**Kick-off: myoelectric training hand**

Regional health services run limb-fitting centres where new amputees learn to control a powered hand before their own socket is ready. They buy by tender, and their technicians check every line of the offer on the delivered set. We will bid with a right-hand myoelectric hand with a bending wrist, on a table stand with its own battery. A pad with two places to press takes the place of the two muscle signals, open and close. Plan for 150 sets a year.

What it must do:
- Power the four fingers, the thumb's bending and the thumb's swing separately.
- Pinch with 10.8 N between thumb and index finger; press with 19.6 N in a key grip.
- Lift 0.5 kg at any fingertip, on the stand, at any wrist angle.
- Carry a 32 kg bag on the hooked middle finger, its handle 32 mm out from the knuckle.
- Close a free finger in 1.2 s.
- Keep its grip when the power is cut.
- Survive trainees pushing the thumb round by hand.
- Bend at the wrist by hand, at least 35° each way, and lock there. Unlocked, it must not flop.

Limits:
- Wrist's bending axis to middle fingertip 215 mm; width across the knuckles 90 mm; palm thickness 50 mm.
- Stand within 140 mm square, leads unplugged.
- Whole set 965 g.
- Dry indoor rooms.

It must fit:
- The centres' quick-disconnect wrist: coupling 34 mm across, socket threaded M42 × 1.5, four coaxial contacts.
- A 7.4 V supply, charged from the centres' 12 V adapters with a 5.5 × 2.1 mm plug.

A technician must be able to change one finger with hand keys and without soldering.

We have the usual shop of a prosthetics maker: laminating, thermoforming, welding, sheet work, milling, turning, gear cutting, polymer printing and electronics assembly. Suppliers cover casting, moulding, grinding, heat treatment and coating.

## Design

The bag sets the strength of this hand. 32 kg is 314 N, and at 32 mm from the knuckle that is 10 Nm. No motor that fits a finger gives that, so the drive must hold the bag without the motor, as it must when the power is cut. The motors only need to make the grips.

**Where six motors go**

My first thought is to put the motors in the palm and pull the fingers with cords. A 10 mm motor with its right-angle drive needs a housing 14 mm wide and 23 mm deep. Six side by side take 84 of the 90 mm before any cover. Two layers take 46 of the 50 mm and leave no room for a board. Changing a finger would also mean rigging a cord anew. So each digit carries its motor in its first segment, and only the thumb's swing drive lies in the palm. A finger then comes off as a unit, with one M3 screw and one plug.

The fingers stand 19.5 mm apart. The index and middle finger and the thumb get a 42 mm gearmotor. The ring and little finger and the swing get a 34 mm one.

**The knuckle**

A planetary train alone could reach the ratio, but it would run backwards under the bag, or need a brake, and its small teeth would carry the load. I use a 64:1 gearhead, a mitre pair and a single-start worm on a 25-tooth wheel, 1600:1 in all. The wheel is fixed to the hand and the worm walks round it, taking the finger along.

Both motor types give 3.3 mNm/A. The long one is stopped at 0.92 A: 3.04 mNm × 1600 × 0.2 efficiency = 0.97 Nm. The short one, at 0.5 A, gives 0.53 Nm. The thumb needs more, so its bevels are 12:17, which gives 1.38 Nm. At 7.4 V a motor runs free at 7.4 / 0.0033 = 2,240 rad/s, or 21,400 rpm. Allowing 20,000 under drag, the knuckle would turn at 75°/s. The hand board gives the motors a steady 8.4 V, so it turns at 75 × 8.4 / 7.4 = 85°/s.

The wheel's pitch radius is 7.5 mm, so the bag puts 10 Nm / 7.5 mm = 1,340 N on the mesh. The wheel is hobbed without a throat, and the worm touches it on a spot. I estimate 2,550 MPa there at a finger's stall and 2,900 MPa at the thumb's. Bronze won't bear that, so worm and wheel are both case-hardened 16MnCr5, phosphated and greased.

A 4 mm pin and a 2.5 mm dowel, 4.4 mm apart, keep the wheel from turning. The dowel sees 10 Nm / 4.4 mm = 2.3 kN, or 233 MPa in double shear. Both are pressed through wheel and fork, so their holes are held to a position of 0.01 mm. The wheel's bore is ground after hardening, located from the dowel hole.

Housings, knuckle blocks and chassis are milled from 7075-T6. Bushes and the worm's bearings are turned from phosphor bronze.

**Curling the finger**

The middle joint follows the knuckle. A rigid link would have to pass the housing beside the 7.5 mm worm bore, where about 3 mm of metal is left on each side. A 0.6 mm braided cord needs only a 1.2 mm hole there. It winds on the block's round end as the knuckle bends, and turns the outer segment 1.09 times as far. A spring straightens it. I estimate 105 N in each strand at a stall, against 450 N at which the cord breaks. A loop that has stretched must be tied anew.

The shells, fairings, outer segments and both covers are sintered PA12. At 150 sets a year I don't want moulds for shapes with this many cross holes. The segments are printed on their sides, so that the pin holes come out round. Only the rubber tip pads are moulded: one shape serves all five digits.

**Thumb and wrist**

The swing drive turns a steel axle. The thumb's bracket is clamped on it between two friction linings by disc springs: 2 × 0.35 × 480 N × 3.8 mm = 1.3 Nm. That is above the drive's 0.53 Nm, so the drive never slips it, yet a hand can push the thumb round.

At the wrist, friction alone would be simplest. But 0.5 kg at the fingertip, 186 mm from the axis, asks 0.91 Nm, and the hand's own weight about 0.36 Nm. So a sliding bar locks two steel quadrants, with notches every 20° to 40° each way. A smaller friction stack keeps the unlocked hand up: 340 N × 0.4 × 3.9 mm = 0.53 Nm. The given coupling screws on below.

**Wires and control**

The wrist's four contacts carry supply, ground, open and close. One board under the back cover has a bridge and a shunt for each motor, and a converter that steps their supply up to 8.4 V. It stops a digit on its current, so there are no encoders, and a preset grip is timed from the open stop. Each finger's twin lead crosses its knuckle in a slack loop and ends in a plug. All six motors at their stop levels draw 3 × 0.92 + 3 × 0.5 = 4.3 A. Held at 8.4 V from a pack at 6 V, they would take 4.3 × 8.4 / 6 = 6 A and the converter's losses, too much for the 6.3 A fuse. So the converter takes 4.3 A at most. When all six grip at once, its voltage sags toward the pack's, and below 7.4 V the stop levels fall with it.

Pack, fuse, switch and charger sit in the stand. Each kind of lead there has its own plug. Only the two sensor leads are alike, and swapping them just swaps open and close. The charger takes 9 to 20 V.

**Standing on a table**

The stand is a printed dome on a 2 mm aluminium plate, with eight feet at the rim. A steel plate would weigh about 195 g, a fifth of the whole allowance, and still let the stand tip under 0.5 kg with the wrist at 40°. The aluminium one weighs 195 × 2.8 / 7.85 = 70 g. A clamp has to hold the stand instead.

**Building and mending it**

Each drive is built in its housing: bushes, worm, threaded plug, motor. The wheel is dowelled into its block and meshed, and the knuckle pin goes in. The lead is soldered before the shell goes on, and the cord is tied last. Swing drive, wrist plate and fingers are screwed to the chassis, then the board is plugged up. The open hand is lowered into the wrist body and held by two shoulder screws put in from outside. The covers close it.

To change a finger, a technician takes off both covers, pulls the plug and undoes the block's screw.

**Against the brief**

- Separate drives: met, six.
- Pinch, 10.8 N: met in the pinch. With the knuckle at 60° the pad acts on 30 + 1.09 × 27 = 59 mm, which gives 16 N. A straight index finger gives only 9 N.
- Key grip, 19.6 N: to be tested. 1.38 Nm / 69.5 mm = 19.8 N, which leaves no room for error in the assumed 20% efficiency. If it falls short, the thumb needs a gearhead of higher ratio, which slows it.
- Lifting 0.5 kg: missed on the stand, and to be tested on the drives. The short fingers need 0.49 Nm of their 0.53, with little left for their own weight. That is well above their rated 0.29, so only for short lifts. Should they fail, smaller shunts must raise their stop level of 0.5 A. I estimate that the stand tips at 0.23 kg with the wrist at 40° and at 0.45 kg at 20°, so it must be steadied for every lift with the wrist bent. With plate and wrist ring in steel it would bear 0.33 and 0.6 kg, still too little at 40°. The base plate needs a screw clamp for the table's edge, within the 13 mm left of the 140. Its reach, its hold on the plate and the table tops that it fits have yet to be worked out.
- 32 kg bag: missed. I estimate 1,000 MPa in the root of a tooth that takes it alone, against 1,700 at which it breaks. The contact pressure grows with the cube root of load, to some 5,600 MPa, above the 4,200 that the case bears, so a small dent is likely. The wheel must be hobbed with a throat, so that the worm bears on a line. The throat's form, its room in the housing and that pressure have yet to be worked out, and the bag must then be hung on the finger in a test. The bag also pries at the block's M3 screw with about 12 Nm / 4.2 mm = 2.9 kN, so this screw is of class 12.9. The printed shell takes 314 N × 17 mm = 5.3 Nm at its foot, and has to prove itself in the same test.
- Closing time: to be tested. Straight from the pack at 7.4 V, 90° at 75°/s would take 1.2 s, with nothing in hand for the motor's start, and a low pack would take longer. At the converter's steady 8.4 V it is 90 / (75 × 8.4 / 7.4) = 1.06 s, which leaves 0.14 s for the start but drains a low pack faster. The motors are wound for 4.5 V, and here run at 20,000 × 8.4 / 7.4 = 22,700 rpm. Their maker must confirm that they and the gearheads bear it; otherwise the ratio must come down, and the grips with it.
- Grip without power: to be tested. The worm's lead angle is 5.7°, so it locks only while friction stays above about 0.09. The gearhead's drag helps. If the bag creeps down when shaken, the middle finger's worm must bear on its threaded plug with a cone instead of a flat shoulder, which rubs harder under load. That costs grip, but lifting 0.5 kg takes only 0.53 of this finger's 0.97 Nm.
- Thumb pushed round by hand: met for its swing, where the clutch slips at 1.3 Nm. Pushed in its bending direction, it has no clutch and the worm holds it, so there it isn't shown. About 60 N at the tip raises the 2,900 MPa on its wheel to the 4,200 that the case bears. This wheel needs the throat described above too, and then a test with a hard push.
- Wrist: met, 40° each way, locked every 20°. The drag exceeds the hand's weight.
- Hand size: met. 193 mm long, 79.5 mm wide, about 42 mm thick.
- Stand: met, 127 × 125 mm over switch and lamp.
- Mass, 965 g: not shown yet. With base plate and wrist ring in steel I estimate 1,066 g. The aluminium plate saves 195 − 70 = 125 g, and the 9 cm³ ring, aluminium too, 9 × (7.9 − 2.8) = 46 g. That brings the set to 895 g. The converter's parts add some 3 g, which leaves 67 g for the clamp and for any error in the estimate. The clamp's mass has to be worked out; the whole must then be weighed.
- Coupling, supply and charging plug: met, with 34 mm, M42 × 1.5 and four contacts, a 7.4 V pack, and a 5.5 × 2.1 mm socket that takes the 12 V.
- Finger change: met.
- Dry rooms: suitable, but nothing is sealed, and dust can reach the gears unless a glove is worn.
- Cost: not costed.

**A stand that tips, a wheel that dents**

Neither the clamp nor the wheel's throat is in the model that follows. Both, and all the tests named above, hold up its release.

design.py (build123d, millimetres) builds the pieces and their assembly, and ends with product, the parts list, where each made piece names the folder of its shop programs. Part 1 of 4:

FILE: design.py
"""Six-motor myoelectric right hand with a flexion wrist, on its trainer stand with a sensor pad."""
import math
from bisect import bisect
from functools import cache
from itertools import accumulate

from build123d import *


ADD, CUT, KEEP = Mode.ADD, Mode.SUBTRACT, Mode.INTERSECT
X, Y, Z = Vector(1, 0, 0), Vector(0, 1, 0), Vector(0, 0, 1)
LEAD_IN, PRESS = 0.3, 0.02  # a pressed pin's hole is reamed so much under
PITCH = {1.6: 0.35, 2: 0.4, 2.5: 0.45, 3: 0.5, 4: 0.7, 5: 0.8, 8: 0.5}  # M8 is the fine thread of the bearing plug
CLEAR = {2: 2.2, 2.5: 2.7, 3: 3.2, 4: 4.3}
SUNK = 2.24  # ISO 10642 head over thread

# ---- Pose and ranges
KNUCKLE_POSE, KNUCKLE_RANGE = 70, 90
THUMB_POSE, THUMB_OPEN, THUMB_RANGE = 62, 22, 66  # from the level
SWING_POSE, SWING_RANGE = 33, 95  # from straight out sideways
TENDON_RATIO = 1.09
MIDDLE_POSE = KNUCKLE_POSE * TENDON_RATIO
WRIST_RANGE, WRIST_STEP = 40, 20

# ---- Worm drive. A digit's frame: origin on the knuckle pin, x along it, y to the palm, z along the digit
MODULE, TEETH, FLANK_ANGLE, BACKLASH, WHEEL_W, SWING_WHEEL_W = 0.6, 25, 25, 0.06, 5.6, 3.6
WORM_PITCH_D, WORM_ENDS = 6, (-2.9, 4.1)
WORM_LEAD = math.pi * MODULE
WORM_Z = (MODULE * TEETH + WORM_PITCH_D) / 2
HELIX = math.degrees(math.atan(MODULE / WORM_PITCH_D))
SHAFT_D, SHAFT_FLAT, JOURNAL_D, JOURNAL_L, JOURNAL_BORE, THRUST_D, WORM_SHOULDERS = 3, 1.3, 1.98, 2.5, 2.03, 4.4, (-11.15, 5.1)
PALM_JOURNAL_D, PLUG_BORE = 2.98, 3.03  # this end takes all of a load on the finger
THRUST_SEAT, THRUST_FLANGE_D, THRUST_FLANGE_T = 4, 6, 0.6
BEVEL_MODULE, BEVEL_FACE, BEVEL_BACK, BEVEL_HUB_D, BEVEL_PLAY = 0.4, 1.3, 4.6, 4.6, 0.02
MITRES, THUMB_BEVELS = (16, 16), (12, 17)  # teeth on the motor and on the worm; the largest, 7.3 over its tips, passes the worm's bore
MOTOR_D, LONG_MOTOR, SHORT_MOTOR, GEARHEAD_L, MOTOR_Y = 10, 42, 34, 17, -7.5  # catalogue motors of 10 x 25 and 10 x 17, each with its gearhead
MOTOR_Z = WORM_Z + BEVEL_BACK + 0.2
OUTPUT_D, OUTPUT_FLAT, TERMINAL, TERMINAL_L = 2, 0.8, (3.8, -3.6), 3
PIN_D, PIN_L, DOWEL_D, WHEEL_DOWEL_D, WHEEL_DOWEL_L, DOWEL_R = 4, 16, 2, 2.5, 9, 4.4
PIN_POSITION = 0.01  # the zone of the knuckle pin's hole and the dowel's, in a wheel and in its fork
WHEEL_PRESS = 0.01  # a wheel's hard bore is ground only so much under its hardened pin
BUSH_D, BUSH_BORE, BUSH_L, BUSH_PRESS = 5.5, 4.06, 2.3, 0.03  # the bore closes by 0.02 in its seat
PLUG_D, PLUG_FLANGE_D, PLUG_FLANGE_T, PLUG_RELIEF, PLUG_SLOT_W, PLUG_SLOT_DEPTH, END_PLAY = 8, 8.8, 0.7, (7.3, 0.8), 1.5, 0.4, 0.1

# ---- Gear housing
HOUSING_W, HOUSING_PALM, HOUSING_CORNER, HOUSING_BACK = 14, 8.4, 2, 4.3
CHEEK_R, CHEEK_GAP, HEEL_L, HEEL_R = 5, 9.4, 5.5, 1.5
HEEL_EDGE, PALM_EDGE = -70, -34  # which way the cheeks' two stop edges face, from y toward z
CHEEK_END = -7  # just past the heels
BAND_Z, BAND_W, BAND_R = 14, 1, 7.8
SPIGOT_D, SPIGOT_END, LUG_W, LUG_Y, GRUB_Z = 11.8, 20.3, 4.4, 0.5, 17.8
WORM_BORE, MITRE_ROOM_Z, PLUG_THREAD_L = 7.5, 12, 4.2
WHEEL_POCKET_W, WHEEL_POCKETS = 6.2, [(-8, 12, 5.8), (-6.5, 6.5, 8.3)]  # from y, to y, floor
FOOT_SCREWS, FOOT_THREAD_L = [(-5.4, 4), (5.4, 4)], 3.8
EYELET_AT, EYELET_D, EYELET_L, EYELET_THROAT, EYELET_R, EYELET_SEAT_D = (5, -0.9), 2.5, 2.5, 1, 2.5, 2.55  # the tendon's guides in the front face
CORD_TURN = Vector(EYELET_AT[0] - 0.1, EYELET_AT[1] - 0.05, BAND_Z + BAND_W - EYELET_L / 2)  # where a strand turns on its eyelet's throat
CORD_HOLE_D, CORD_CHANNEL_D, COLLAR_EAR = 1.2, 1.6, (5, -1.3)
KEY_Z, KEY_T, KEY_W, KEY_Y, KEY_PLAY, KEY_PRY = 18.6, 1, 9.6, -12.85, 0.05, (0.7, 1)  # the last: width and depth of the gap in which a blade lifts the key
FRONT = BAND_Z + BAND_W
LEAD_D, SLEEVE_D, SLEEVE_BORE, SLEEVE_L, LEAD_RUN_OUT = 0.9, 1.6, 1, 12, 2  # the motor's lead, and its sleeve in the housing
LEAD_WAY = [Vector(at) for at in ((4.4, -7, HOUSING_BACK), (5.6, -3.4, FRONT), (4.6, -2.8, SPIGOT_END), (*TERMINAL, 24.5))]
WORM_FLOOR = WORM_SHOULDERS[0] - THRUST_FLANGE_T
PLUG_Y = WORM_SHOULDERS[1] + END_PLAY
PLUG_L = HOUSING_PALM - PLUG_Y

# ---- Knuckle block, thumb bracket and swing
FORK_W, FORK_R, FORK_SLOT, FORK_DEPTH, STOP_END = 9.2, 4, 5.7, 8.5, 10.5
PRONG_X = (FORK_W + FORK_SLOT) / 4
BLOCK_STEP, BLOCK_SEAT, BLOCK_SCREW = 16.6, -1, 20.8
BLOCK_END = BLOCK_SCREW + 3.4
CORD_D, CORD_EYE, CORD_EYE_D, CORD_EYE_R, CORD_CLAMP = 0.6, (3, -12.6), 1.2, 0.8, -14.5
CORD_WASHER_Y = FORK_R + CORD_D  # the tendon's washer lies on the cord
DRUM_R, DRUM_X = FORK_R + CORD_D / 2, 4.05  # where a strand leaves the fork's round end
SWING_X, SWING_Y, THUMB_REACH, THUMB_Z, SWING_Z = -17.5, 8.5, 20, 37, 57.5
HUB_BORE, HUB_LUG_R, HUB_CORNER, STOP_PIN_D, STOP_PIN_L, STOP_PIN_TIP = 5.03, 7, 1.05, 3, 12, 5.3  # the last from the axle
SWING_HUB_D, SWING_HUB_R, SWING_BORE, CROSS_PIN_D, CROSS_PIN_AT = 8, 0.6, 4.01, 1.5, 3.2
AXLE_D, AXLE_FOOT, AXLE_SEAT_D, AXLE_FLATS, AXLE_FLANGE_T, AXLE_COLLAR_D, AXLE_THREAD_L, AXLE_CENTRE_D = 3.99, -2.5, 5, 4.1, 2, 5.2, 8.5, 2
LINING_D, LINING_BORE, LINING_T, PRESSURE_T, PRESSURE_PLAY = 10, 5.1, 0.5, 2, 0.2
DISC_D, DISC_BORE, DISC_T, DISC_FREE, DISC_FITTED = 12, 5.2, 0.6, 0.95, 0.7  # 480 N as fitted
LININGS = [THUMB_Z + FORK_R, THUMB_Z - FORK_R - LINING_T]  # heights of their undersides, as the next
PRESSURE_Z = LININGS[1] - PRESSURE_T
CLUTCH_NUT_Z = PRESSURE_Z - 2 * DISC_FITTED
AXLE_THREAD = (PRESSURE_Z - 0.3 - AXLE_THREAD_L, PRESSURE_Z - 0.3)
AXLE_FLATS_END, AXLE_PIN_Z = LININGS[1] + 0.3, SWING_Z - CROSS_PIN_AT
MOUNT_T, MOUNT_H, MOUNT_SCREW, MOUNT_PALM, MOUNT_BORE, MOUNT_THREAD_L = 6, 25, 9.6, 8, 11.85, 5.8
MOUNT_WELL_D, MOUNT_WELL = 4.2, 1.2

# ---- Fingers
LONG, SHORT, NOSE_T = 61, 53, 3.4  # knuckle pin to the end of the shell, and the wall there
TUBE_R, KEEL_R, KEEL_Y, SHELL_WALL, NOSE_R = 6.3, 4.9, -1.3, 1.1, 3.8
COLLAR_R, COLLAR_END, COLLAR_EDGE, SHELL_FOOT_T, DRIVER_WAY_D, THUMB_KEEL = 7.3, 21.5, 0.6, 1.8, 4.2, (3, -3.6, 2.6)
SHELF_Y, SHELF_Z, CORD_SLOT_Y = -2.6, 25, 2.2  # from here on the keel is solid, but for the tendon's slot
JOINT_Y, JOINT_BACK, JOINT_PIN_D, JOINT_BOSS_R, JOINT_BOSS_W = -1, 8.5, 2, 3, 11.8
JOINT_SEAT_D, JOINT_BUSH_D, JOINT_BUSH_BORE, JOINT_WAIST_D, JOINT_WAIST_L, JOINT_FLANGE_D, JOINT_FLANGE_T = 3.7, 3.45, 2.03, 2.8, 4, 5, 0.5
JOINT_BUSH_L = JOINT_BOSS_W + 2 * JOINT_FLANGE_T
SMALL_PIN_D, THUMB_PIN_D, KNURL = 1.5, 2.5, 0.05  # holes in nylon are so much under their pins, whose knurls stand 0.2 more and aren't drawn
SMALL_HOLE_D = SMALL_PIN_D - KNURL
ROLLER_D, ROLLER_L, ROLLER_BORE, ROLLER_GROOVE_D, ROLLER_PLAY, ROLLER_PIN_L, SHORT_PIN_L = 3.8, 1.7, 1.6, 1, 0.2, 7, 5
FIRST_ROLLER_Z, ROLLER_LUGS = 27, (1.8, 2.2)  # the lugs' radii
SECOND_ROLLER, ANCHOR, ANCHOR_D, THUMB_PINS = (3.5, -9), (2.3, 4.3), 2.5, [(0, 0), (0, 6)]  # from the middle joint, as the next
SPRING_ROOT, SPRING_END, SPRING_PIN_L = (-2.2, 7.1), (-0.6, 27), 7
NOSE_RELIEF = [(4.5, -6), (1.8, -2.7), (3.2, -0.9), (3.2, 0.9), (2.2, 2.4), (0.6, 3.3), (0.3, 7), (-1, 9), (9, 9), (9, -6)]
SPRING_D, SPRING_WIRE, SPRING_FREE, SPRING_COILS, SPRING_SLOT = 3.4, 0.4, 19.2, 34, 3.8  # free length inside the hooks
SPRING_DEEPEST = 58  # the bend at which the spring lies furthest back in the outer segment
CORD_X, CORD_R = ROLLER_L / 2, (ROLLER_D - ROLLER_GROOVE_D + CORD_D) / 2  # where a strand lies on its second roller
EAR_GAP, EAR_W, EAR_ROOT_R, EAR_DISCS = 13.2, 16.4, 3.6, [(-3.4, 1.4, 5.6), (0, 0, 3.8), (2, 4.5, 3.4), (-3.5, 7, 6.1)]
EAR_PLATE_T, EAR_PLATE_PLAY, EAR_PLATE_DISCS = 0.8, 0.1, [(-3.6, 1.6, 4.2), (0, 0, 2.6), (*ANCHOR, 2.4), (-0.5, 7, 1.6), (-6.2, 7, 1.6)]
PIN_WELL_D, PIN_WELL = 4.6, (EAR_W - PIN_L) / 2
PHALANX = [(8.9, 15.8, -9.8, 3), (10.5, 15, -9.7, 2.9), (12, 13, -9.4, 2.6)]  # z, width, back, palm
THUMB_DISCS, THUMB_PHALANX = [(-4.5, 1.8, 4.4), (0, -0.5, 3), (-0.5, 7, 3), (-6.5, 7.4, 5)], [(8.9, 15.4, -12.6, 1.6), (11.5, 14, -12.2, 1.2)]
THUMB_BOSS_R, THUMB_CAP, THUMB_CAP_R, MOTOR_PLAY = 2.5, 14.2, 2.2, 0.2  # the thumb's tip closes its tube over the motor's tail
FINGER_BEND, THUMB_BEND = (-3.5, 15, 20), (-5, 15, 16)  # y and z at which the tip bends, and by how much
PAD_D, PAD_TIP_D, PAD_L, PAD_END_R, PAD_WALL, PAD_GLUE, PAD_DIMPLE = 11.4, 10.6, 18, 2.4, 1.2, 0.03, (1, 0.3)  # the dimple's radius and depth
PAD_TOUCH = (0, PAD_TIP_D / 2, 14)  # where a pad meets what it grips
FAIRING_ROWS = [(0, 8.7, -15.7), (4, 8.7, -15.7), (9, 8.5, -15.7), (13.9, 8.05, -15.55)]  # z, half width, back
FAIRING_PALM, FAIRING_SWEEP, FAIRING_PLAY, FAIRING_DISC_R, THUMB_FAIRING_WALL, THUMB_FAIRING_LIP = 5.5, 50, 0.2, 5.45, 1, -10.5

# ---- Palm. Heights from the top of the wrist plate
HAND_Z = 88
FINGERS = ["index", "middle", "ring", "little"]
FINGER_PITCH, INDEX_X = 19.5, -30
KNUCKLES = [(INDEX_X + i * FINGER_PITCH, y, z) for i, (y, z) in enumerate([(-1.5, 93.5), (-4.8, 97), (-2.4, 95), (-1, 89.5)])]
LENGTHS = [LONG, LONG, SHORT, SHORT]
SKIN = [  # z, thumb side, little side, back, palm, fullness, fall toward the little finger
    (0.1, -22.8, 22.8, -15, 15, 2.9, 0), (14, -23.4, 24, -15.8, 15.6, 2.9, 0), (32, -27.9, 28.8, -17.8, 18, 3, 0),
    (52, -33.3, 34.3, -20, 20, 3.2, 0), (70, -37.6, 37.7, -21.3, 19.6, 3.6, 0.01), (82, -39.3, 38.2, -21.1, 16.5, 3.8, 0.04),
    (89, -39.3, 37.8, -19, 13, 3.9, 0.07), (94, -38.5, 36.8, -15, 9, 4, 0.09), (97, -37, 35, -10, 6, 4, 0.1)]
SKIN_MID, COVER_WALL, SEAM_Y, SEAM = 1, 1.5, -1.2, 0.2
HOOD = [(-24, 5, -11), (-16, 8, -15), (-8, 9.9, -17), (0, 10.5, -17.6), (6, 10.5, -17.6), (11.5, 10.2, -17.3)]  # from the knuckle: z, half width, back
HOOD_ROOM, HOOD_SWEEP, HOOD_CUSP, HOOD_BEVEL, VALLEY_R, HOOD_BLEND_R = (9.15, -16.15), 78, -11, 8, 2.5, 3
BACK_SCREWS = [(0, 4, -13), (-25.5, 68.5, -14), (28.5, 64.5, -14)]  # x, z, y under the head
SCREW_WELL_D, COVER_BOSS_D = 6.2, 8.4
THUMB_POCKET, THUMB_POCKET_R, AXLE_SLEEVE_R, AXLE_SLOT_R = (-7.5, 20, 48.4), 6, 4.4, 2.9
KEY_RELIEF = [(11, 44), (11, 55), (24, 64), (24, 71), (19, 77), (19, 100)]  # radius from the swing axle, z: room for the upright thumb
KEY_RELIEF_Y, STEP_DROP, COVER_GAP = 0.1, 9.6, 0.3
LOW_PALM_SCREW = (12.8, 14)

# ---- Chassis and hand board
CHASSIS_BACK, CHASSIS_WEB, CHASSIS_FOOT, CHASSIS_FACE, CHASSIS_R = -10, -7, -5, 0.5, 2.6
CHASSIS_SIDES = [[(-16.5, 0), (-16.5, 18), (-32.5, 66)], [(16.5, 0), (16.5, 18), (31, 60)]]
CHASSIS_RAIL, CHASSIS_FOOT_H, CHASSIS_HEAD_Z, SEAT_W = (9, 48), 7, 71.5, 9.26  # a rail's inner face and top
CHASSIS_WINDOW = (0, 25, 16, 36)  # x, z, width, height
CHASSIS_SCREWS, CHASSIS_DOWELS = [(-12.9, -4.8), (12.9, -4.8)], [(-3.6, -7.8), (3.6, -7.8)]
CHASSIS_THREAD_L, CHASSIS_DOWEL_HOLE, BOARD_THREAD_L, COVER_THREAD_RELIEF = 7.5, (2.1, 4), 5, 3
BOARD_W, BOARD_H, BOARD_T, BOARD_R, BOARD_Z, BOARD_BOSS_D, BOARD_BOSS_H = 32, 52, 1, 3, 45, 4.4, 1
BLOCK_BOSS, BLOCK_BOSS_D = (KNUCKLES[1][0], KNUCKLES[1][2] - BLOCK_SCREW), 6  # behind the deepest seat
BOARD_HOLES = [(x, y) for y in (-22, 12) for x in (-12, 12)]
FINGER_SOCKETS = [(x, 22.8) for x in (-10.5, -3.5, 3.5, 10.5)]
UNDER_SOCKETS, WRIST_SOCKET = [(-3.5, -4.5), (3.5, -4.5)], (0, -16)

# ---- Wrist
PLATE_T, PLATE_W, PLATE_D, PLATE_FLAT, PLATE_SIDE, PLATE_R, PLATE_LOBE = 4, 47, 31, 25, 12, 3, (-19, 9.5, 4.8)
PLATE_HOLE_D, PLATE_SLOT_W = 5.5, 3  # the lead is laid in from the palm side with its plug on
TAB_X, TAB_T, TAB_Y, TAB_Z, TAB_R, TAB_BOSS = -25, 2.4, 4, 9, 4, (6.5, 19.5)  # the tab on the thumb side, and the radius and top of the cover's boss behind it
FLEX_DROP, FLEX_PIN_D, FLEX_PIN_LS, FLEX_THREAD, FLEX_HEAD = 6, 5, (12, 16), (4, 5), (8, 2.5)  # two shoulder screws; diameter and length of their thread and head
FLEX_BUSH_D, FLEX_BUSH_BORE, FLEX_BUSH_L = 6.5, 5.06, 2.3  # the bore closes by 0.02 in its seat
FLEX_Z = HAND_Z - PLATE_T - FLEX_DROP
QUADRANT_R, QUADRANT_T, QUADRANT_X, QUADRANT_NECK, QUADRANT_SCREW, QUADRANT_THREAD_L, QUADRANT_PLAY = 11.3, 4, 6, 14, 4.7, 4.7, 0.15
QUADRANT_FACE = QUADRANT_X + QUADRANT_T / 2
SLOT_WALL, SLOT_LEAD_IN = QUADRANT_FACE + LINING_T, 0.6
DRAG_DISC, DRAG_FREE, DRAG_FITTED, DRAG_DISCS, DRAG_WASHER_T = (10, 5.2, 0.5), 0.75, 0.55, 6, 1.2  # 340 N as fitted
LOCK_R, LOCK_ANGLE, LOCK_D, LOCK_PLAY, LOCK_WAIST_D, LOCK_WAIST_W, LOCK_TRAVEL = 12.2, 50, 3.5, 0.04, 1.6, 4.3, 6.5
LOCK_HEAD_D, LOCK_HEAD_T, LOCK_THREAD_L, NOTCH_D, DETENT_X, DETENT_D, DETENT_DEPTH = 6, 2, 5.7, 3.6, -11, 2, 0.4
LOCK_Y, LOCK_Z = LOCK_R * math.sin(math.radians(LOCK_ANGLE)), -LOCK_R * math.cos(math.radians(LOCK_ANGLE))
BODY_D, BODY_W, BODY_DEPTH, BODY_BOTTOM, ROOF_R = 44, 39, 36, -12.8, 5.9  # heights from the flexion pin
BODY_SLOT_Y, BODY_WEB_Y, BODY_WEB_TOP, BODY_SLOT_R = (-12.3, 14), 5.5, -3, 1.6
BODY_PILOT, BODY_SCREW_SEAT, BODY_WELL_D = 1.2, -7, 6
BODY_SCREWS = [(s * x, y) for x, y in ((12.2, -7), (13.6, 1.6)) for s in (-1, 1)]
COUPLING_D, SOCKET_THREAD, SOCKET_PITCH, SOCKET_L, SOCKET_COLLAR_D, SOCKET_COLLAR_T = 34, 42, 1.5, 24, 44.5, 1.5  # quick-disconnect wrist
RING_D, RING_Z, RING_H, RING_TOP_D, RING_CONE, RING_SCREW_R, RING_THREAD_L = 56, 55, 10, 46, 3, 24.6, 5.8
RING_SCREWS = [(RING_SCREW_R * math.cos(a), RING_SCREW_R * math.sin(a)) for a in map(math.radians, range(45, 360, 90))]

# ---- Stand and pad
STAND = [(3, 62, 3.6), (12, 62, 3.6), (22, 60.3, 3.5), (32, 56.5, 3.3), (42, 50, 3), (50, 42.5, 2.6), (56, 35, 2.25), (60, 29.2, 2)]  # z, half width, fullness
STAND_WALL, RING_LEDGE, FOOT_H, BASE_T, BASE_W, BASE_R = 2.5, 3, 3, 2, 117, 38
BASE_TOP = FOOT_H + BASE_T
BASE_SCREWS = [(x, y) for x in (-30, 30) for y in (-51, 51)]
FOOT_D = 10
FEET = [at for a in (-1, 1) for b in (-20, 20) for rim in [a * (BASE_W - FOOT_D) / 2] for at in ((rim, b), (b, rim))]  # at the plate's rim
SENSOR_PLUGS, PLUG_Z, PLUG_PANEL, PANEL_T = [12, -12], 13, -61, 2.5
LAMP_X, LAMP_D, LAMP_FLANGE_D = -59, 3.1, 4.1  # between the two plugs; the shoulder of its seat
SWITCH_X, CHARGE_X, REAR_Z, REAR_PANEL = -10, 14, 16, 59.5
BATTERY, BATTERY_Y, BATTERY_PLAY, FOAM_T, FOAM_SQUEEZED = (70, 35, 13), -24, 0.6, 3, 2
CRADLE_WALL, CRADLE_W, CRADLE_SCREW, CRADLE_EAR_T = 2, 24, 42, 3
STAND_BOARD, STAND_BOARD_AT, STAND_BOARD_Z, STAND_BOARD_T = (82, 30), (11, 16), 9, 1.6
STAND_BOARD_HOLES = [(x, y) for x in (-37, 37) for y in (-11, 11)]
STAND_WRIST_SOCKET, SIGNAL_SOCKETS = (-9, -8), [(-35, 3), (-35, -3)]  # the last: open and close, with one pin-out
# Every other lead has a JST plug of its own series or width; the three-way ones leave their middle way empty
LEAD_SOCKETS = {"Power": (5, -8), "Switch": (-12, 8.5), "Charge": (3, 11), "Thermistor": (15, -11.5), "Lamp": (27, -11.5)}
PIN_SPANS = {"Power": 3.96, "Switch": 7.92, "Charge": 2.5, "Thermistor": 1.5, "Lamp": 4, "Signal": 2}  # between a socket's two live pins
PIN_ROW, VH_HOLE_D = 0.55, 1.7  # how far the pins stand off a socket's middle, and the holes of the two large ones
PAD_SIZE, PAD_R, PAD_T, PAD_AT, PAD_TURN = (64, 48), 11, 7, (-91.6, 127.7), -45.5
PAD_WALL_T, PAD_LEAD_D, PAD_LEAD_Z = 3, 1.8, 2.4
SENSOR_D, SENSOR_X, SENSOR_Y, SENSOR_TAIL, SENSOR_T, PAD_LEAD_X = 14.5, 17.8, 10.7, (6.5, 27), 0.4, 9


# ---------------------------------------------------------------- features
def sin(a):
    return math.sin(math.radians(a))


def cos(a):
    return math.cos(math.radians(a))


def along(at, way):
    """A place at `at` whose z points along `way`."""
    return Plane(Vector(at), z_dir=Vector(way)).location


def turned(profile):
    """The solid that an outline of (radius, z) gives about z."""
    return Solid.revolve(Face(Wire.make_polygon([(r, 0, z) for r, z in profile])), 360, Axis.Z)


def hole(at, way, d, depth, mouth=0, point=False):
    """A hole from `at` along `way`; mouth: the width of its 45 degree lead-in; point: it ends in a drill's cone."""
    r = d / 2
    rim = [(r + mouth, 0), (r, mouth)] if mouth else [(r, 0)]
    add(along(at, way) * turned([(0, 0), *rim, (r, depth), (0, depth + 0.6 * r * point)]), mode=CUT)


def core_depth(d, length):
    return length + 2 * PITCH[d]


def tapped(at, way, d, length):
    """A blind thread with its core hole."""
    hole(at, way, d - PITCH[d], core_depth(d, length), point=True)
    hole(at, way, d, length)


def countersunk(at, way, d, depth):
    hole(at, way, CLEAR[d], depth, mouth=(SUNK * d - CLEAR[d]) / 2 + 0.05)


def slab(xs, ys, zs, mode=ADD):
    """A box between these bounds."""
    add(Solid.make_box(*(abs(b - a) for a, b in (xs, ys, zs)), Plane((min(xs), min(ys), min(zs)))), mode=mode)


def rod(at, way, d, length, mode=ADD):
    add(along(at, way) * Solid.make_cylinder(d / 2, length), mode=mode)


def hull(discs):
    """The face round discs (x, y, radius), listed anticlockwise; a radius of 0 is a corner."""
    ends = []
    for (x0, y0, r0), (x1, y1, r1) in zip(discs, discs[1:] + discs[:1]):
        out = math.atan2(y1 - y0, x1 - x0) - math.acos((r0 - r1) / math.hypot(x1 - x0, y1 - y0))
        ends.append(out)
    on = lambda disc, a: Vector(disc[0] + disc[2] * math.cos(a), disc[1] + disc[2] * math.sin(a))
    edges = []
    for k, disc in enumerate(discs):
        a, b = ends[k - 1], ends[k]
        if disc[2]:
            edges.append(Edge.make_three_point_arc(on(disc, a), on(disc, a + (b - a) % math.tau / 2), on(disc, b)))
        edges.append(Edge.make_line(on(disc, b), on(discs[(k + 1) % len(discs)], b)))
    return Face(Wire(edges))


def arch(half, back, palm, corner=0):
    """A digit's section: half round at the back, straight sides to the palm."""
    return hull([(0, back + half, half), (half - corner, palm - corner, corner), (corner - half, palm - corner, corner)])


def panel(width, height, r):
    """A rectangle with round corners."""
    x, y = width / 2 - r, height / 2 - r
    return hull([(x, -y, r), (x, y, r), (-x, y, r), (-x, -y, r)])


def hexagon(flats):
    return hull([(flats / 2 / cos(30) * cos(a), flats / 2 / cos(30) * sin(a), 0) for a in range(0, 360, 60)])


def prism(face, z0, z1, mode=ADD):
    extrude(Pos(0, 0, z0) * face, z1 - z0, dir=Z, mode=mode)


def across(face, x0, x1, mode=ADD):
    """A side view (y, z) drawn across x."""
    extrude(Plane.YZ.offset(x0) * face, x1 - x0, dir=X, mode=mode)


def through(face, y0, y1, mode=ADD):
    """A front view (x, z) drawn along y."""
    extrude(Plane.XZ.offset(-y0) * face, y1 - y0, dir=Y, mode=mode)


def oval(z, x0, x1, y0, y1, n, fall, mid):
    """A section at height z, widest at y = mid; n: 2 an ellipse, 4 nearly square; it falls by so much along x."""
    x, half, edges = (x0 + x1) / 2, (x1 - x0) / 2, []
    for deep in (y0 - mid, y1 - mid):
        flat = [(x + half * math.copysign(abs(cos(a)) ** (2 / n), cos(a)), mid + deep * (sin(a) ** (2 / n) if 0 < a < 180 else 0)) for a in (k / 2 for k in range(361))]
        fine = [Vector(u, v, z - fall * u) for u, v in flat]
        run = [0, *accumulate((b - a).length for a, b in zip(fine, fine[1:]))]
        spots = [(bisect(run, s := run[-1] * k / 12) - 1, s) for k in range(1, 12)]
        points = [fine[0], *(fine[i] + (fine[i + 1] - fine[i]) * ((s - run[i]) / (run[i + 1] - run[i])) for i, s in spots), fine[-1]]
        ways = [Y * math.copysign(run[-1] / 12, deep) * way for way in (1, -1)]
        edges.append(Edge.make_spline(points, ways, parameters=list(range(13)), scale=False))
    return Wire(edges)


def even(rows, count):
    """Rows at even steps on curves through the given ones that never overshoot them."""
    steps = [math.hypot(b[0] - a[0], max(abs(v - u) for u, v in zip(a[1:5], b[1:5]))) for a, b in zip(rows, rows[1:])]
    rates = [[(v - u) / h for u, v in zip(a, b)] for a, b, h in zip(rows, rows[1:], steps)]
    slopes = [rates[0], *([2 * p * q / (p + q) if p * q > 0 else 0 for p, q in zip(a, b)] for a, b in zip(rates, rates[1:])), rates[-1]]
    out = []
    for i in range(count):
        s, k = i * sum(steps) / (count - 1), 0
        while k < len(steps) - 1 and s > steps[k]:
            s, k = s - steps[k], k + 1
        t, h = s / steps[k], steps[k]
        out.append([(1 + 2 * t) * (1 - t) ** 2 * a + t * (1 - t) ** 2 * h * p + t * t * (3 - 2 * t) * b + t * t * (t - 1) * h * q for a, b, p, q in zip(rows[k], rows[k + 1], slopes[k], slopes[k + 1])])
    return out


def sculpted(rows, mid, wall=0, count=14):
    """A smooth body through rows (z, x0, x1, y0, y1, n, fall); with wall, the room in it, open below and closed above."""
    if wall:
        near = [(rows[max(k - 1, 0)], rows[min(k + 1, len(rows) - 1)]) for k in range(len(rows))]
        inset = lambda i, a, b: wall * math.hypot(1, (b[i] - a[i]) / (b[0] - a[0])) * (1 if i % 2 else -1)
        rows = [[r[0], *(r[i] + inset(i, *pair) for i in range(1, 5)), *r[5:]] for r, pair in zip(rows, near)]
        part = wall / (rows[-1][0] - rows[-2][0])
        rows[-1] = [b + (a - b) * part for a, b in zip(rows[-2], rows[-1])]
        rows[0][0] -= 1
    return Solid.make_loft([oval(*r, mid) for r in even(rows, count)])


def flank(module, teeth, radius, angle=20):
    """Half the angle that an involute tooth fills at this radius."""
    involute = lambda a: math.tan(a) - a
    pitch = module * teeth / 2
    base = pitch * cos(angle)
    return (math.pi * module - 2 * BACKLASH) / 4 / pitch + involute(math.radians(angle)) - involute(math.acos(min(base / radius, 1)))


def toothed(teeth, points):
    """A gear's outline from three (radius, half angle) of a flank: root, pitch circle, tip."""
    edges = []
    for k in range(teeth):
        at = lambda i, side, tooth=k: Vector(points[i][0], 0).rotate(Axis.Z, 360 * tooth / teeth + side * math.degrees(points[i][1]))
        edges += [Edge.make_three_point_arc(at(0, -1), at(1, -1), at(2, -1)), Edge.make_line(at(2, -1), at(2, 1)),
                  Edge.make_three_point_arc(at(2, 1), at(1, 1), at(0, 1)), Edge.make_line(at(0, 1), at(0, -1, k + 1))]
    return Wire(edges)


# ---------------------------------------------------------------- the drive of each digit and of the thumb's swing
def housing_section():
    return arch(HOUSING_W / 2, MOTOR_Y - HOUSING_W / 2, HOUSING_PALM, HOUSING_CORNER)


def band_section(r=BAND_R):
    return arch(r, MOTOR_Y - r, HOUSING_PALM, HOUSING_CORNER + 0.5)


def stop_edge(facing, y):
    """The point at y of a straight edge that touches the cheek's round end."""
    return y, (CHEEK_R - y * cos(facing)) / sin(facing)


def cheek_outline(grow=0):
    back, palm = MOTOR_Y - HOUSING_W / 2 - 1, HOUSING_PALM + 0.5
    heel = Vector(CHEEK_R - HEEL_R, -HEEL_L).rotate(Axis.Z, HEEL_EDGE)
    return hull([(0, 0, CHEEK_R + grow), (*stop_edge(PALM_EDGE, palm), grow), (palm, BAND_Z, grow), (back, BAND_Z, grow), (back, HOUSING_BACK, grow),
                 (heel.X, heel.Y, HEEL_R + grow)])


def spigot_section():
    with BuildSketch() as section:
        with Locations((0, MOTOR_Y)):
            Circle(SPIGOT_D / 2)
        with Locations((0, LUG_Y)):
            RectangleRounded(LUG_W, 5, 0.5, align=(Align.CENTER, Align.MAX))
        fillet([v for v in section.vertices() if abs(abs(v.X) - LUG_W / 2) < 0.01 and v.Y < LUG_Y - 1], 1.1)
    return section.face()


def wheel_pocket(y0, y1):
    return Pos(0, (y0 + y1) / 2) * panel(WHEEL_POCKET_W, y1 - y0, 1.6)


def mirrored(at, side):
    return Vector(side * at.X, at.Y, at.Z)


def cord_line(side):
    """A strand's free run from the drum to its eyelet: start and direction."""
    lean = math.asin(DRUM_R / math.hypot(CORD_TURN.Y, CORD_TURN.Z)) + math.atan2(CORD_TURN.Y, CORD_TURN.Z)
    start = Vector(DRUM_X, -DRUM_R * math.cos(lean), DRUM_R * math.sin(lean))
    return mirrored(start, side), mirrored(CORD_TURN - start, side).normalized()


def cord_holes():
    """The strands' slanted holes, from the floors of the eyelets' seats: mouth, direction and length. They lie on the free runs, so that the cord touches no edge."""
    floor = FRONT - EYELET_L
    return [(start + way * (floor - start.Z) / way.Z, -way, (floor - HOUSING_BACK) / way.Z) for start, way in map(cord_line, (-1, 1))]


def lead_hole():
    """The slanted way of the motor's lead, clear of worm and tendon: mouth, direction and length."""
    run = LEAD_WAY[0] - LEAD_WAY[1]
    return LEAD_WAY[1], run.normalized(), run.length


def make_gear_housing():
    with BuildPart() as part:
        prism(housing_section(), CHEEK_END, BAND_Z)
        across(cheek_outline(), -HOUSING_W, HOUSING_W, KEEP)
        slab((-CHEEK_GAP / 2, CHEEK_GAP / 2), (-20, 20), (CHEEK_END, HOUSING_BACK), CUT)
        prism(band_section(), BAND_Z, FRONT)  # the first bright band
        prism(spigot_section(), FRONT, SPIGOT_END)
        for y0, y1, floor in WHEEL_POCKETS:
            prism(wheel_pocket(y0, y1), HOUSING_BACK, floor, CUT)
        # Worm bore, with the seat of the thrust bush and the thread of the plug
        mouth = (0, HOUSING_PALM, WORM_Z)
        hole(mouth, -Y, WORM_BORE, HOUSING_PALM - WORM_FLOOR)
        hole(mouth, -Y, THRUST_SEAT, 30)
        hole(mouth, -Y, PLUG_D, PLUG_THREAD_L, LEAD_IN / 2)
        # Gearhead seat, 10 H7, and its set screw
        hole((0, MOTOR_Y, SPIGOT_END), -Z, MOTOR_D + 0.02, SPIGOT_END - MOTOR_Z, LEAD_IN)
        hole((0, MOTOR_Y, SPIGOT_END), -Z, WORM_BORE, SPIGOT_END - MITRE_ROOM_Z)
        hole((0, LUG_Y, GRUB_Z), -Y, 2, LUG_Y - MOTOR_Y)
        slab((-KEY_W, KEY_W), (KEY_Y - 5, KEY_Y), (KEY_Z - KEY_PLAY, KEY_Z + KEY_T + KEY_PLAY), CUT)
        for x, y in FOOT_SCREWS:
            tapped((x, y, FRONT), -Z, 2, FOOT_THREAD_L)
        for at, way, length in cord_holes():
            hole(at - way * 0.3, way, CORD_HOLE_D, length + 0.7, point=True)
        at, way, length = lead_hole()
        hole(at - way * 0.4, way, SLEEVE_D, length + 0.4 + LEAD_RUN_OUT, point=True)
        for side in (-1, 1):
            hole((side * HOUSING_W / 2, 0, 0), X * -side, BUSH_D, HOUSING_W / 2, LEAD_IN)
            hole((side * EYELET_AT[0], EYELET_AT[1], FRONT), -Z, EYELET_SEAT_D, EYELET_L)
    return part.part


def make_tendon_eyelet():
    """Bought: a thread guide whose bore is one polished arc."""
    r, throat = EYELET_D / 2, EYELET_THROAT / 2
    with BuildPart() as part:
        with BuildSketch(Plane.XZ):
            Polygon((throat, 0), (r - 0.1, 0), (r, 0.1), (r, EYELET_L - 0.1), (r - 0.1, EYELET_L), (throat, EYELET_L), align=None)
            with Locations((throat + EYELET_R, EYELET_L / 2)):
                Circle(EYELET_R, mode=KEEP)
        revolve(axis=Axis.Z)
    return part.part


def bush_profile(seat, bore, length):
    r = (seat + BUSH_PRESS) / 2
    return [(bore / 2, 0), (r, 0), (r, length - LEAD_IN), (r - LEAD_IN / 2, length), (bore / 2, length)]


def plain_bush(*sizes):
    with BuildPart() as part:
        with BuildSketch(Plane.XZ):
            Polygon(*bush_profile(*sizes), align=None)
        revolve(axis=Axis.Z)
    return part.part


def make_pivot_bush():
    return plain_bush(BUSH_D, BUSH_BORE, BUSH_L)


def flanged_profile(d, length, flange_d, flange_t):
    """(radius, z) of a bush from its nose, which has a lead-in, to its flange, whose outer face is z = 0."""
    end = flange_t + length
    return [(d / 2 - LEAD_IN / 2, end), (d / 2, end - LEAD_IN), (d / 2, flange_t), (flange_d / 2, flange_t), (flange_d / 2, 0)]


def flanged_bush(profile, bore):
    with BuildPart() as part:
        with BuildSketch(Plane.XZ):
            Polygon(*profile[::-1], (bore / 2, profile[0][1]), (bore / 2, 0), align=None)
        revolve(axis=Axis.Z)
    return part.part


def thrust_profile():
    return flanged_profile(THRUST_SEAT + BUSH_PRESS, JOURNAL_L - THRUST_FLANGE_T, THRUST_FLANGE_D, THRUST_FLANGE_T)


def make_thrust_bush():
    """The worm's plain bearing at the back: its face takes the thrust of opening, 36 MPa at a finger's stall."""
    return flanged_bush(thrust_profile(), JOURNAL_BORE)


def worm_profile(stock=0):
    """(radius, z) from the end at the back of the hand to the end at the palm; stock: left on the seats for grinding."""
    (a, b), (c, d), tip = WORM_SHOULDERS, WORM_ENDS, WORM_PITCH_D / 2 + MODULE
    journal, shaft, palm = (d / 2 + stock for d in (JOURNAL_D, SHAFT_D, PALM_JOURNAL_D))
    return [(journal - 0.15, a - JOURNAL_L), (journal, a - JOURNAL_L + 0.15), (journal, a - stock), (shaft, a - stock), (shaft, c), (tip - 1, c), (tip, c + 0.5),
            (tip, d - 0.5), (tip - 1, d), (THRUST_D / 2, d), (THRUST_D / 2, b + stock), (palm, b + stock), (palm, b + JOURNAL_L - 0.15), (palm - 0.15, b + JOURNAL_L)]


def worm_gap(radius):
    """The width of the worm's groove at a radius."""
    return WORM_LEAD / 2 + 2 * (radius - WORM_PITCH_D / 2) * math.tan(math.radians(FLANK_ANGLE))


WORM_ROOT = WORM_PITCH_D / 2 - 1.25 * MODULE
WORM_PHASE = WORM_LEAD / 4  # where the groove crosses +x


def make_worm():
    profile, top = worm_profile(), WORM_PITCH_D / 2 + MODULE + 0.1
    with BuildPart() as groove:
        with BuildLine() as path:
            Helix(WORM_LEAD, WORM_LEAD, WORM_PITCH_D / 2)
        with BuildSketch(Plane.XZ):
            Polygon(*[(r, s * worm_gap(r) / 2) for r, s in ((WORM_ROOT, -1), (top, -1), (top, 1), (WORM_ROOT, 1))], align=None)
        sweep(path=path.line, is_frenet=True)
    with BuildPart() as part:
        with BuildSketch(Plane.XZ):
            Polygon((0, profile[0][1]), *profile, (0, profile[-1][1]), align=None)
        revolve(axis=Axis.Z)
        for k in range(-3, 3):  # single start, right hand
            add(Pos(0, 0, WORM_PHASE + k * WORM_LEAD) * groove.part, mode=CUT)
        slab((SHAFT_FLAT, SHAFT_D), (-SHAFT_D, SHAFT_D), (WORM_SHOULDERS[0], WORM_ENDS[0]), CUT)  # drives in the mitre gear
    return part.part


def wheel_rim(width):
    # At a stall the spot sees 2550 MPa (the thumb's 2900) of the 4200 that the case bears; it slides at 0.1 m/s, phosphated, in EP grease.
    # 32 kg at 32 mm from the pin is 10 Nm and 1340 N at the mesh: 1000 MPa in the root of a tooth that takes it alone, of the 1700 at which it breaks.
    pitch = MODULE * TEETH / 2
    outline = toothed(TEETH, [(r, flank(MODULE, TEETH, r, FLANK_ANGLE)) for r in (pitch - 1.25 * MODULE, pitch, pitch + MODULE)])
    twist = math.degrees(width / 2 * math.tan(math.radians(HELIX)) / pitch)
    return Solid.make_loft([Pos(0, 0, s * width / 2) * Rot(0, 0, s * twist) * outline for s in (-1, 1)], ruled=True)


def make_worm_wheel():
    with BuildPart() as part:
        add(wheel_rim(WHEEL_W))
        hole((0, 0, WHEEL_W / 2), -Z, PIN_D - WHEEL_PRESS, WHEEL_W, LEAD_IN / 2)
        hole((DOWEL_R, 0, WHEEL_W / 2), -Z, WHEEL_DOWEL_D - PRESS, WHEEL_W)
    return part.part


def make_swing_wheel():
    """The clutch limits what its teeth carry, so it is narrower."""
    with BuildPart() as part:
        add(wheel_rim(SWING_WHEEL_W))
        Cylinder(SWING_HUB_D / 2, FORK_W)
        fillet([e for e in part.edges().filter_by(GeomType.CIRCLE) if abs(e.radius - SWING_HUB_D / 2) < 0.01 and abs(e.center().Z) < SWING_WHEEL_W], SWING_HUB_R)
        hole((0, 0, FORK_W / 2), -Z, SWING_BORE, FORK_W, LEAD_IN / 2)
        hole((0, SWING_HUB_D / 2, CROSS_PIN_AT), -Y, CROSS_PIN_D, SWING_HUB_D)
    return part.part


def make_bearing_plug():
    """The worm's plain bearing at the palm: its face takes the thrust of the grip. Screwed home on its flange, it leaves the worm its end play."""
    r, (relief_d, relief_w), top = PLUG_D / 2, PLUG_RELIEF, PLUG_L + PLUG_FLANGE_T
    with BuildPart() as part:
        with BuildSketch(Plane.XZ):
            Polygon((0, 0), (r - LEAD_IN, 0), (r, LEAD_IN), (r, PLUG_L - relief_w), (relief_d / 2, PLUG_L - relief_w), (relief_d / 2, PLUG_L),
                    (PLUG_FLANGE_D / 2, PLUG_L), (PLUG_FLANGE_D / 2, top), (0, top), align=None)
        revolve(axis=Axis.Z)
        hole((0, 0, top), -Z, PLUG_BORE, top)
        slab((-PLUG_D, PLUG_D), (-PLUG_SLOT_W / 2, PLUG_SLOT_W / 2), (top - PLUG_SLOT_DEPTH, top), CUT)
    return part.part


def flatted(d, flat):
    """A round section with a flat toward +x."""
    with BuildSketch() as section:
        Circle(d / 2)
        with Locations((flat, 0)):
            Rectangle(d, d, align=(Align.MIN, Align.CENTER), mode=CUT)
    return section.face()


def bevel_gear(teeth, mate, bore, flat):
    """Bought; the cone's apex is the origin."""
    pitch, cone = BEVEL_MODULE * teeth / 2, math.degrees(math.atan2(teeth, mate))
    heights = [h * BEVEL_MODULE for h in (-1.25, 0, 1)]
    heel = [(pitch + h * cos(cone), BEVEL_MODULE * mate / 2 - h * sin(cone)) for h in heights]
    halves = [flank(BEVEL_MODULE, teeth / cos(cone), pitch / cos(cone) + h) / cos(cone) for h in heights]
    toe = 1 - BEVEL_FACE * sin(cone) / pitch
    (root_r, root_z), _, (tip_r, tip_z) = heel
    with BuildPart() as part:
        add(Solid.make_loft([Pos(0, 0, z) * toothed(teeth, [(r * z / t, a) for (r, t), a in zip(heel, halves)]) for z in (1, root_z)], ruled=True))
        add(turned([(0, root_z * toe + 0.1), (root_r * toe - 0.1, root_z * toe + 0.1), ((tip_r + 0.1) * toe, (tip_z - 0.1) * toe),
                    (tip_r + 0.1, tip_z - 0.1), (root_r - 0.1, root_z + 0.1), (0, root_z + 0.1)]), mode=KEEP)
        rod((0, 0, root_z), Z, min(BEVEL_HUB_D, 2 * root_r - 0.3), BEVEL_BACK - root_z)
        prism(flatted(bore + BEVEL_PLAY, flat + BEVEL_PLAY / 2), 0, BEVEL_BACK, CUT)
    return part.part


def make_worm_mitre():
    return bevel_gear(*MITRES, SHAFT_D, SHAFT_FLAT)


def make_motor_mitre():
    return bevel_gear(*MITRES, OUTPUT_D, OUTPUT_FLAT)


def make_thumb_bevel_wheel():
    return bevel_gear(*THUMB_BEVELS[::-1], SHAFT_D, SHAFT_FLAT)


def make_thumb_bevel_pinion():
    return bevel_gear(*THUMB_BEVELS, OUTPUT_D, OUTPUT_FLAT)


def gearmotor(length):
    """Bought; the gearhead's face is at z = 0."""
    with BuildPart() as part:
        with BuildSketch(Plane.XZ):
            r = MOTOR_D / 2
            Polygon((0, 0), (r - LEAD_IN, 0), (r, LEAD_IN), (r, GEARHEAD_L), (r - 0.05, GEARHEAD_L), (r - 0.05, length), (0, length), align=None)
        revolve(axis=Axis.Z)
        hole((0, 0, 0), Z, OUTPUT_D + 0.04, 4)
        rod((TERMINAL[0] * 0.95, (TERMINAL[1] - MOTOR_Y) * 0.95, length - TERMINAL_L), Z, 1.5, TERMINAL_L)
    return part.part


def make_gearmotor():
    return gearmotor(LONG_MOTOR)


def make_short_gearmotor():
    return gearmotor(SHORT_MOTOR)


def make_gearmotor_shaft():
    with BuildPart() as part:
        prism(flatted(OUTPUT_D, OUTPUT_FLAT), WORM_Z + 2.5 - MOTOR_Z, -0.3)
        rod((0, 0, -0.3), Z, OUTPUT_D, 4.25)
    return part.part


# ---------------------------------------------------------------- knuckles and thumb base
def fork_outline(length):
    return hull([(0, 0, FORK_R), (-FORK_R, -length, 0), (FORK_R, -length, 0)])


def stop_outline(first, last):
    """A fork's shoulders, shaped as a roof: the cheeks' heels land on its back slope when the digit is open, their palm edges on the other when it is shut."""
    back, palm = HEEL_EDGE - first, PALM_EDGE - last
    ridge = CHEEK_R * (sin(palm) - sin(back)) / sin(palm - back)
    return Face(Wire.make_polygon([(-FORK_R, -STOP_END), (FORK_R, -STOP_END), stop_edge(palm, FORK_R), stop_edge(back, ridge), stop_edge(back, -FORK_R)]))


FINGER_STOPS, THUMB_STOPS = (0, KNUCKLE_RANGE), (THUMB_OPEN, THUMB_OPEN + THUMB_RANGE)


def fork(length, stops):
    """The bar that holds a worm wheel still; its round end is the tendon's drum."""
    across(fork_outline(length), -FORK_W / 2, FORK_W / 2)
    across(stop_outline(*stops), -HOUSING_W / 2, HOUSING_W / 2)
    slab((-FORK_SLOT / 2, FORK_SLOT / 2), (-FORK_R, FORK_R), (-FORK_DEPTH, FORK_R), CUT)
    hole((FORK_W / 2, 0, 0), -X, PIN_D - PRESS, FORK_W, LEAD_IN)
    hole((FORK_W / 2, 0, -DOWEL_R), -X, WHEEL_DOWEL_D - PRESS, FORK_W)


def make_knuckle_block():
    """The tendon is a closed loop through both eyes, and pulls on the metal between them, where it lies still on rounded mouths. The screw on the palm side holds the tails of its knot."""
    with BuildPart() as part:
        fork(BLOCK_END, FINGER_STOPS)
        slab((-FORK_W, FORK_W), (-FORK_R, BLOCK_SEAT), (-BLOCK_END - 1, -BLOCK_STEP), CUT)
        hole((0, FORK_R, -BLOCK_SCREW), -Y, CLEAR[3], 2 * FORK_R)
        hole((0, FORK_R, CORD_CLAMP), -Y, 2.5, 2 * FORK_R)
        for side in (-1, 1):
            hole((side * CORD_EYE[0], FORK_R, CORD_EYE[1]), -Y, CORD_EYE_D, 2 * FORK_R)
        fillet([e for e in part.edges().filter_by(GeomType.CIRCLE) if abs(e.radius - CORD_EYE_D / 2) < 0.01], CORD_EYE_R)
    return part.part

def hub_outline():
    """The thumb bracket from above, about the swing axle: the stop pin stands in the gap between its two lugs."""
    side = STOP_PIN_D / 2
    last = [Vector(u, -side).rotate(Axis.Z, -SWING_RANGE) for u in (2 * HUB_LUG_R, 0)]
    with BuildSketch() as outline:
        Circle(HUB_LUG_R)
        Polygon(*[(at.X, at.Y) for at in last[::-1]], (2 * HUB_LUG_R, -2 * HUB_LUG_R), (2 * HUB_LUG_R, side), (0, side), align=None, mode=CUT)
        Circle(FORK_W / 2)
        with Locations((0, side)):
            Rectangle(FORK_W, THUMB_REACH - STOP_END - side, align=(Align.CENTER, Align.MIN))
        corners = [v for v in outline.vertices() if abs(math.hypot(v.X, v.Y) - FORK_W / 2) < 0.01 or (abs(math.hypot(v.X, v.Y) - HUB_LUG_R) < 0.01 and v.Y > 2 * side)]
        fillet(corners, HUB_CORNER)
    return Pos(0, -THUMB_REACH) * outline.face()


def make_thumb_bracket():
    """It turns on the swing axle, between the linings of the clutch."""
    with BuildPart() as part:
        fork(STOP_END, THUMB_STOPS)
        through(hub_outline(), -FORK_R, FORK_R)
        hole((0, FORK_R, -THUMB_REACH), -Y, HUB_BORE, 2 * FORK_R, LEAD_IN)
    return part.part


def axle_profile(stock=0):
    """(radius, height) from the foot in the wrist plate to the top in the swing drive; stock: left on the journals for grinding."""
    r, seat, collar, flange = AXLE_D / 2 + stock, AXLE_SEAT_D / 2, AXLE_COLLAR_D / 2, LININGS[0] + LINING_T
    hub, top = SWING_Z - FORK_W / 2, SWING_Z + HOUSING_W / 2
    return [(r - LEAD_IN, AXLE_FOOT), (r, AXLE_FOOT + LEAD_IN), (r, AXLE_THREAD[0]), (seat, AXLE_THREAD[0] + seat - r), (seat, flange), (LINING_D / 2, flange),
            (LINING_D / 2, flange + AXLE_FLANGE_T), (collar, flange + AXLE_FLANGE_T), (collar, hub), (r, hub), (r, top - LEAD_IN), (r - LEAD_IN, top)]


def make_swing_axle():
    """It runs in two bushes, 65 apart, and passes the drive's lower cheek with play. The collar stops it under the wheel, and the flats clock its cross hole."""
    profile = axle_profile()
    with BuildPart() as part:
        with BuildSketch(Plane.XZ):
            Polygon((0, profile[0][1]), *profile, (0, profile[-1][1]), align=None)
        revolve(axis=Axis.Z)
        for side in (-1, 1):
            slab((side * AXLE_FLATS / 2, side * AXLE_SEAT_D), (-AXLE_SEAT_D, AXLE_SEAT_D), (AXLE_THREAD[0], AXLE_FLATS_END), CUT)
        hole((0, AXLE_D / 2, AXLE_PIN_Z), -Y, CROSS_PIN_D, AXLE_D)
        add(turned([(0, AXLE_FOOT), (AXLE_CENTRE_D / 2, AXLE_FOOT), (0, AXLE_FOOT + AXLE_CENTRE_D / 2)]), mode=CUT)  # the tailstock's centre
    return part.part


def pressure_outline():
    with BuildSketch() as opening:
        Circle((AXLE_SEAT_D + PRESSURE_PLAY) / 2)
        Rectangle(AXLE_FLATS + PRESSURE_PLAY, DISC_D, mode=KEEP)
    return Face(Wire.make_circle(DISC_D / 2), [opening.wire()])


def make_pressure_washer():
    """It turns with the axle, so that a slip doesn't work the nut."""
    with BuildPart() as part:
        prism(pressure_outline(), 0, PRESSURE_T)
    return part.part


def disc_spring(d, bore, thickness, fitted):
    """Bought; as fitted, with its rim on z = 0."""
    with BuildPart() as part:
        with BuildSketch(Plane.XZ):
            Polygon((bore / 2, fitted - thickness), (d / 2, 0), (d / 2, thickness), (bore / 2, fitted), align=None)
        revolve(axis=Axis.Z)
    return part.part


def make_disc_spring():
    return disc_spring(DISC_D, DISC_BORE, DISC_T, DISC_FITTED)


MOUNT_BACK = CHASSIS_WEB - SWING_Y


def mount_opening():
    with BuildSketch() as opening:
        with Locations((0, MOTOR_Y)):
            Circle(MOUNT_BORE / 2)
        with Locations((0, -1.6)):
            RectangleRounded(10.6, 5, 1.55)
    return opening.face()


def make_swing_mount():
    """Holds the swing drive's housing as a shell holds a finger's."""
    with BuildPart() as part:
        slab((-MOUNT_H / 2, MOUNT_H / 2), (MOUNT_BACK, MOUNT_PALM), (0, MOUNT_T))
        prism(mount_opening(), 0, MOUNT_T, CUT)
        for x, y in FOOT_SCREWS:
            hole((x, y, MOUNT_T), -Z, CLEAR[2], MOUNT_T)
            hole((x, y, MOUNT_T), -Z, MOUNT_WELL_D, MOUNT_WELL)
        for side in (-1, 1):
            tapped((side * MOUNT_SCREW, MOUNT_BACK, MOUNT_T / 2), Y, 3, MOUNT_THREAD_L)
            tapped((side * MOUNT_SCREW, MOUNT_PALM, MOUNT_T / 2), -Y, 3, MOUNT_THREAD_L)
    return part.part


# ---------------------------------------------------------------- digits
def knuckle_sweep(half, back, angle):
    """What a section at the knuckle fills as it swings back from the pin."""
    return Solid.revolve(arch(half, back, 0), angle, Axis.X)


def make_knuckle_fairing():
    """The ends of the knuckle pin hold it on the housing."""
    (_, half, back), room = FAIRING_ROWS[0], HOUSING_W / 2 + FAIRING_PLAY
    with BuildPart() as part:
        loft([Pos(0, 0, z) * arch(w, y, FAIRING_PALM) for z, w, y in FAIRING_ROWS])
        add(knuckle_sweep(half, back, FAIRING_SWEEP))
        rod((-half + 0.2, 0, 0), X, 2 * FAIRING_DISC_R, 2 * half - 0.4)
        prism(arch(room, MOTOR_Y - room, 10), 0, FRONT, CUT)
        add(knuckle_sweep(room, MOTOR_Y - room, 180), mode=CUT)
        hole((-half, 0, 0), X, PIN_D + 0.2, 2 * half)
    return part.part


def make_thumb_fairing():
    """No hood lies over it, so it follows the housing closely."""
    # The thumb shares the fingers' housing
    room, top = HOUSING_W / 2 + FAIRING_PLAY, FAIRING_ROWS[-1][0]
    half, grow = room + THUMB_FAIRING_WALL, FAIRING_PLAY + THUMB_FAIRING_WALL
    with BuildPart() as inside:
        prism(arch(room, MOTOR_Y - room, 10), -2 * CHEEK_R, FRONT)
        with BuildPart(mode=KEEP):
            across(cheek_outline(FAIRING_PLAY), -HOUSING_W, HOUSING_W)
            slab((-HOUSING_W, HOUSING_W), (THUMB_FAIRING_LIP, 10), (-2 * CHEEK_R, FRONT))
    with BuildPart() as part:
        prism(arch(half, MOTOR_Y - half, FAIRING_PALM), -2 * CHEEK_R, top)
        across(cheek_outline(grow), -HOUSING_W, HOUSING_W, KEEP)
        add(inside.part, mode=CUT)
        hole((-HOUSING_W, 0, 0), X, PIN_D + 0.2, 2 * HOUSING_W)
    return part.part


def tube_section(finger, inset=0):
    """A finger's keel takes the tendon; the thumb has room only for the motor's lead."""
    x, y, r = THUMB_KEEL
    return hull([(0, MOTOR_Y, TUBE_R - inset), *([(0, KEEL_Y, KEEL_R - inset)] if finger else [(x, y, r - inset), (-x, y, r - inset)])])


def collar_section(r, ear):
    return hull([(0, MOTOR_Y, r), (*COLLAR_EAR, ear), (-COLLAR_EAR[0], COLLAR_EAR[1], ear)])


def second_roller(length):
    return JOINT_Y + SECOND_ROLLER[0], length - JOINT_BACK + SECOND_ROLLER[1]


def cord_plane(length):
    """The plane, tilted about x, in which both strands run from the eyelets to the second rollers; its origin lies between the first rollers."""
    y, z = second_roller(length)
    slope = (y - CORD_R - CORD_TURN.Y) / (z - CORD_TURN.Z)
    return Pos(0, CORD_TURN.Y + (FIRST_ROLLER_Z - CORD_TURN.Z) * slope, FIRST_ROLLER_Z) * Rot(-math.degrees(math.atan(slope)), 0, 0)


def first_rollers(length):
    """Each lies in that plane, outside its strand, and turns it straight at its second roller."""
    return [cord_plane(length) * along((side * (CORD_X + CORD_R), 0, 0), Y) for side in (-1, 1)]


def cord_channel(length, side):
    """From an eyelet to its first roller: start, direction and length."""
    start = mirrored(CORD_TURN, side)
    run = (cord_plane(length) * Pos(side * CORD_X, 0, 0)).position - start
    return start, run.normalized(), run.length


def socket(length):
    """What every shell has cut from it: the room of spigot, key and lead, and a straight way to each screw."""
    key, (pry_w, pry_depth), key_top = KEY_W / 2 + 0.2, KEY_PRY, KEY_Z + KEY_T + 3 * KEY_PLAY
    prism(collar_section(SPIGOT_D / 2 + 0.1, 1.2), FRONT, SPIGOT_END + 0.1, CUT)
    hole((0, MOTOR_Y, FRONT), Z, SPIGOT_D + 0.2, 1, LEAD_IN)
    slab((-LUG_W / 2 - 0.15, LUG_W / 2 + 0.15), (MOTOR_Y, LUG_Y + 0.15), (FRONT, SPIGOT_END + 0.1), CUT)
    slab((-key, key), (KEY_Y - 5, KEY_Y), (KEY_Z - 3 * KEY_PLAY, key_top), CUT)
    slab((-key, key), (KEY_Y - 5, MOTOR_Y - COLLAR_R + pry_depth), (key_top, key_top + pry_w), CUT)
    for a, b, d in zip(LEAD_WAY[1:], LEAD_WAY[2:], (SLEEVE_D + 0.5, LEAD_D + 0.5)):
        way = (b - a).normalized()
        hole(a - way * 0.4, way, d, (b - a).length + 0.4)
    for x, y in FOOT_SCREWS:
        hole((x, y, FRONT), Z, CLEAR[2], SHELL_FOOT_T)
        hole((x, y, FRONT + SHELL_FOOT_T), Z, DRIVER_WAY_D, length)
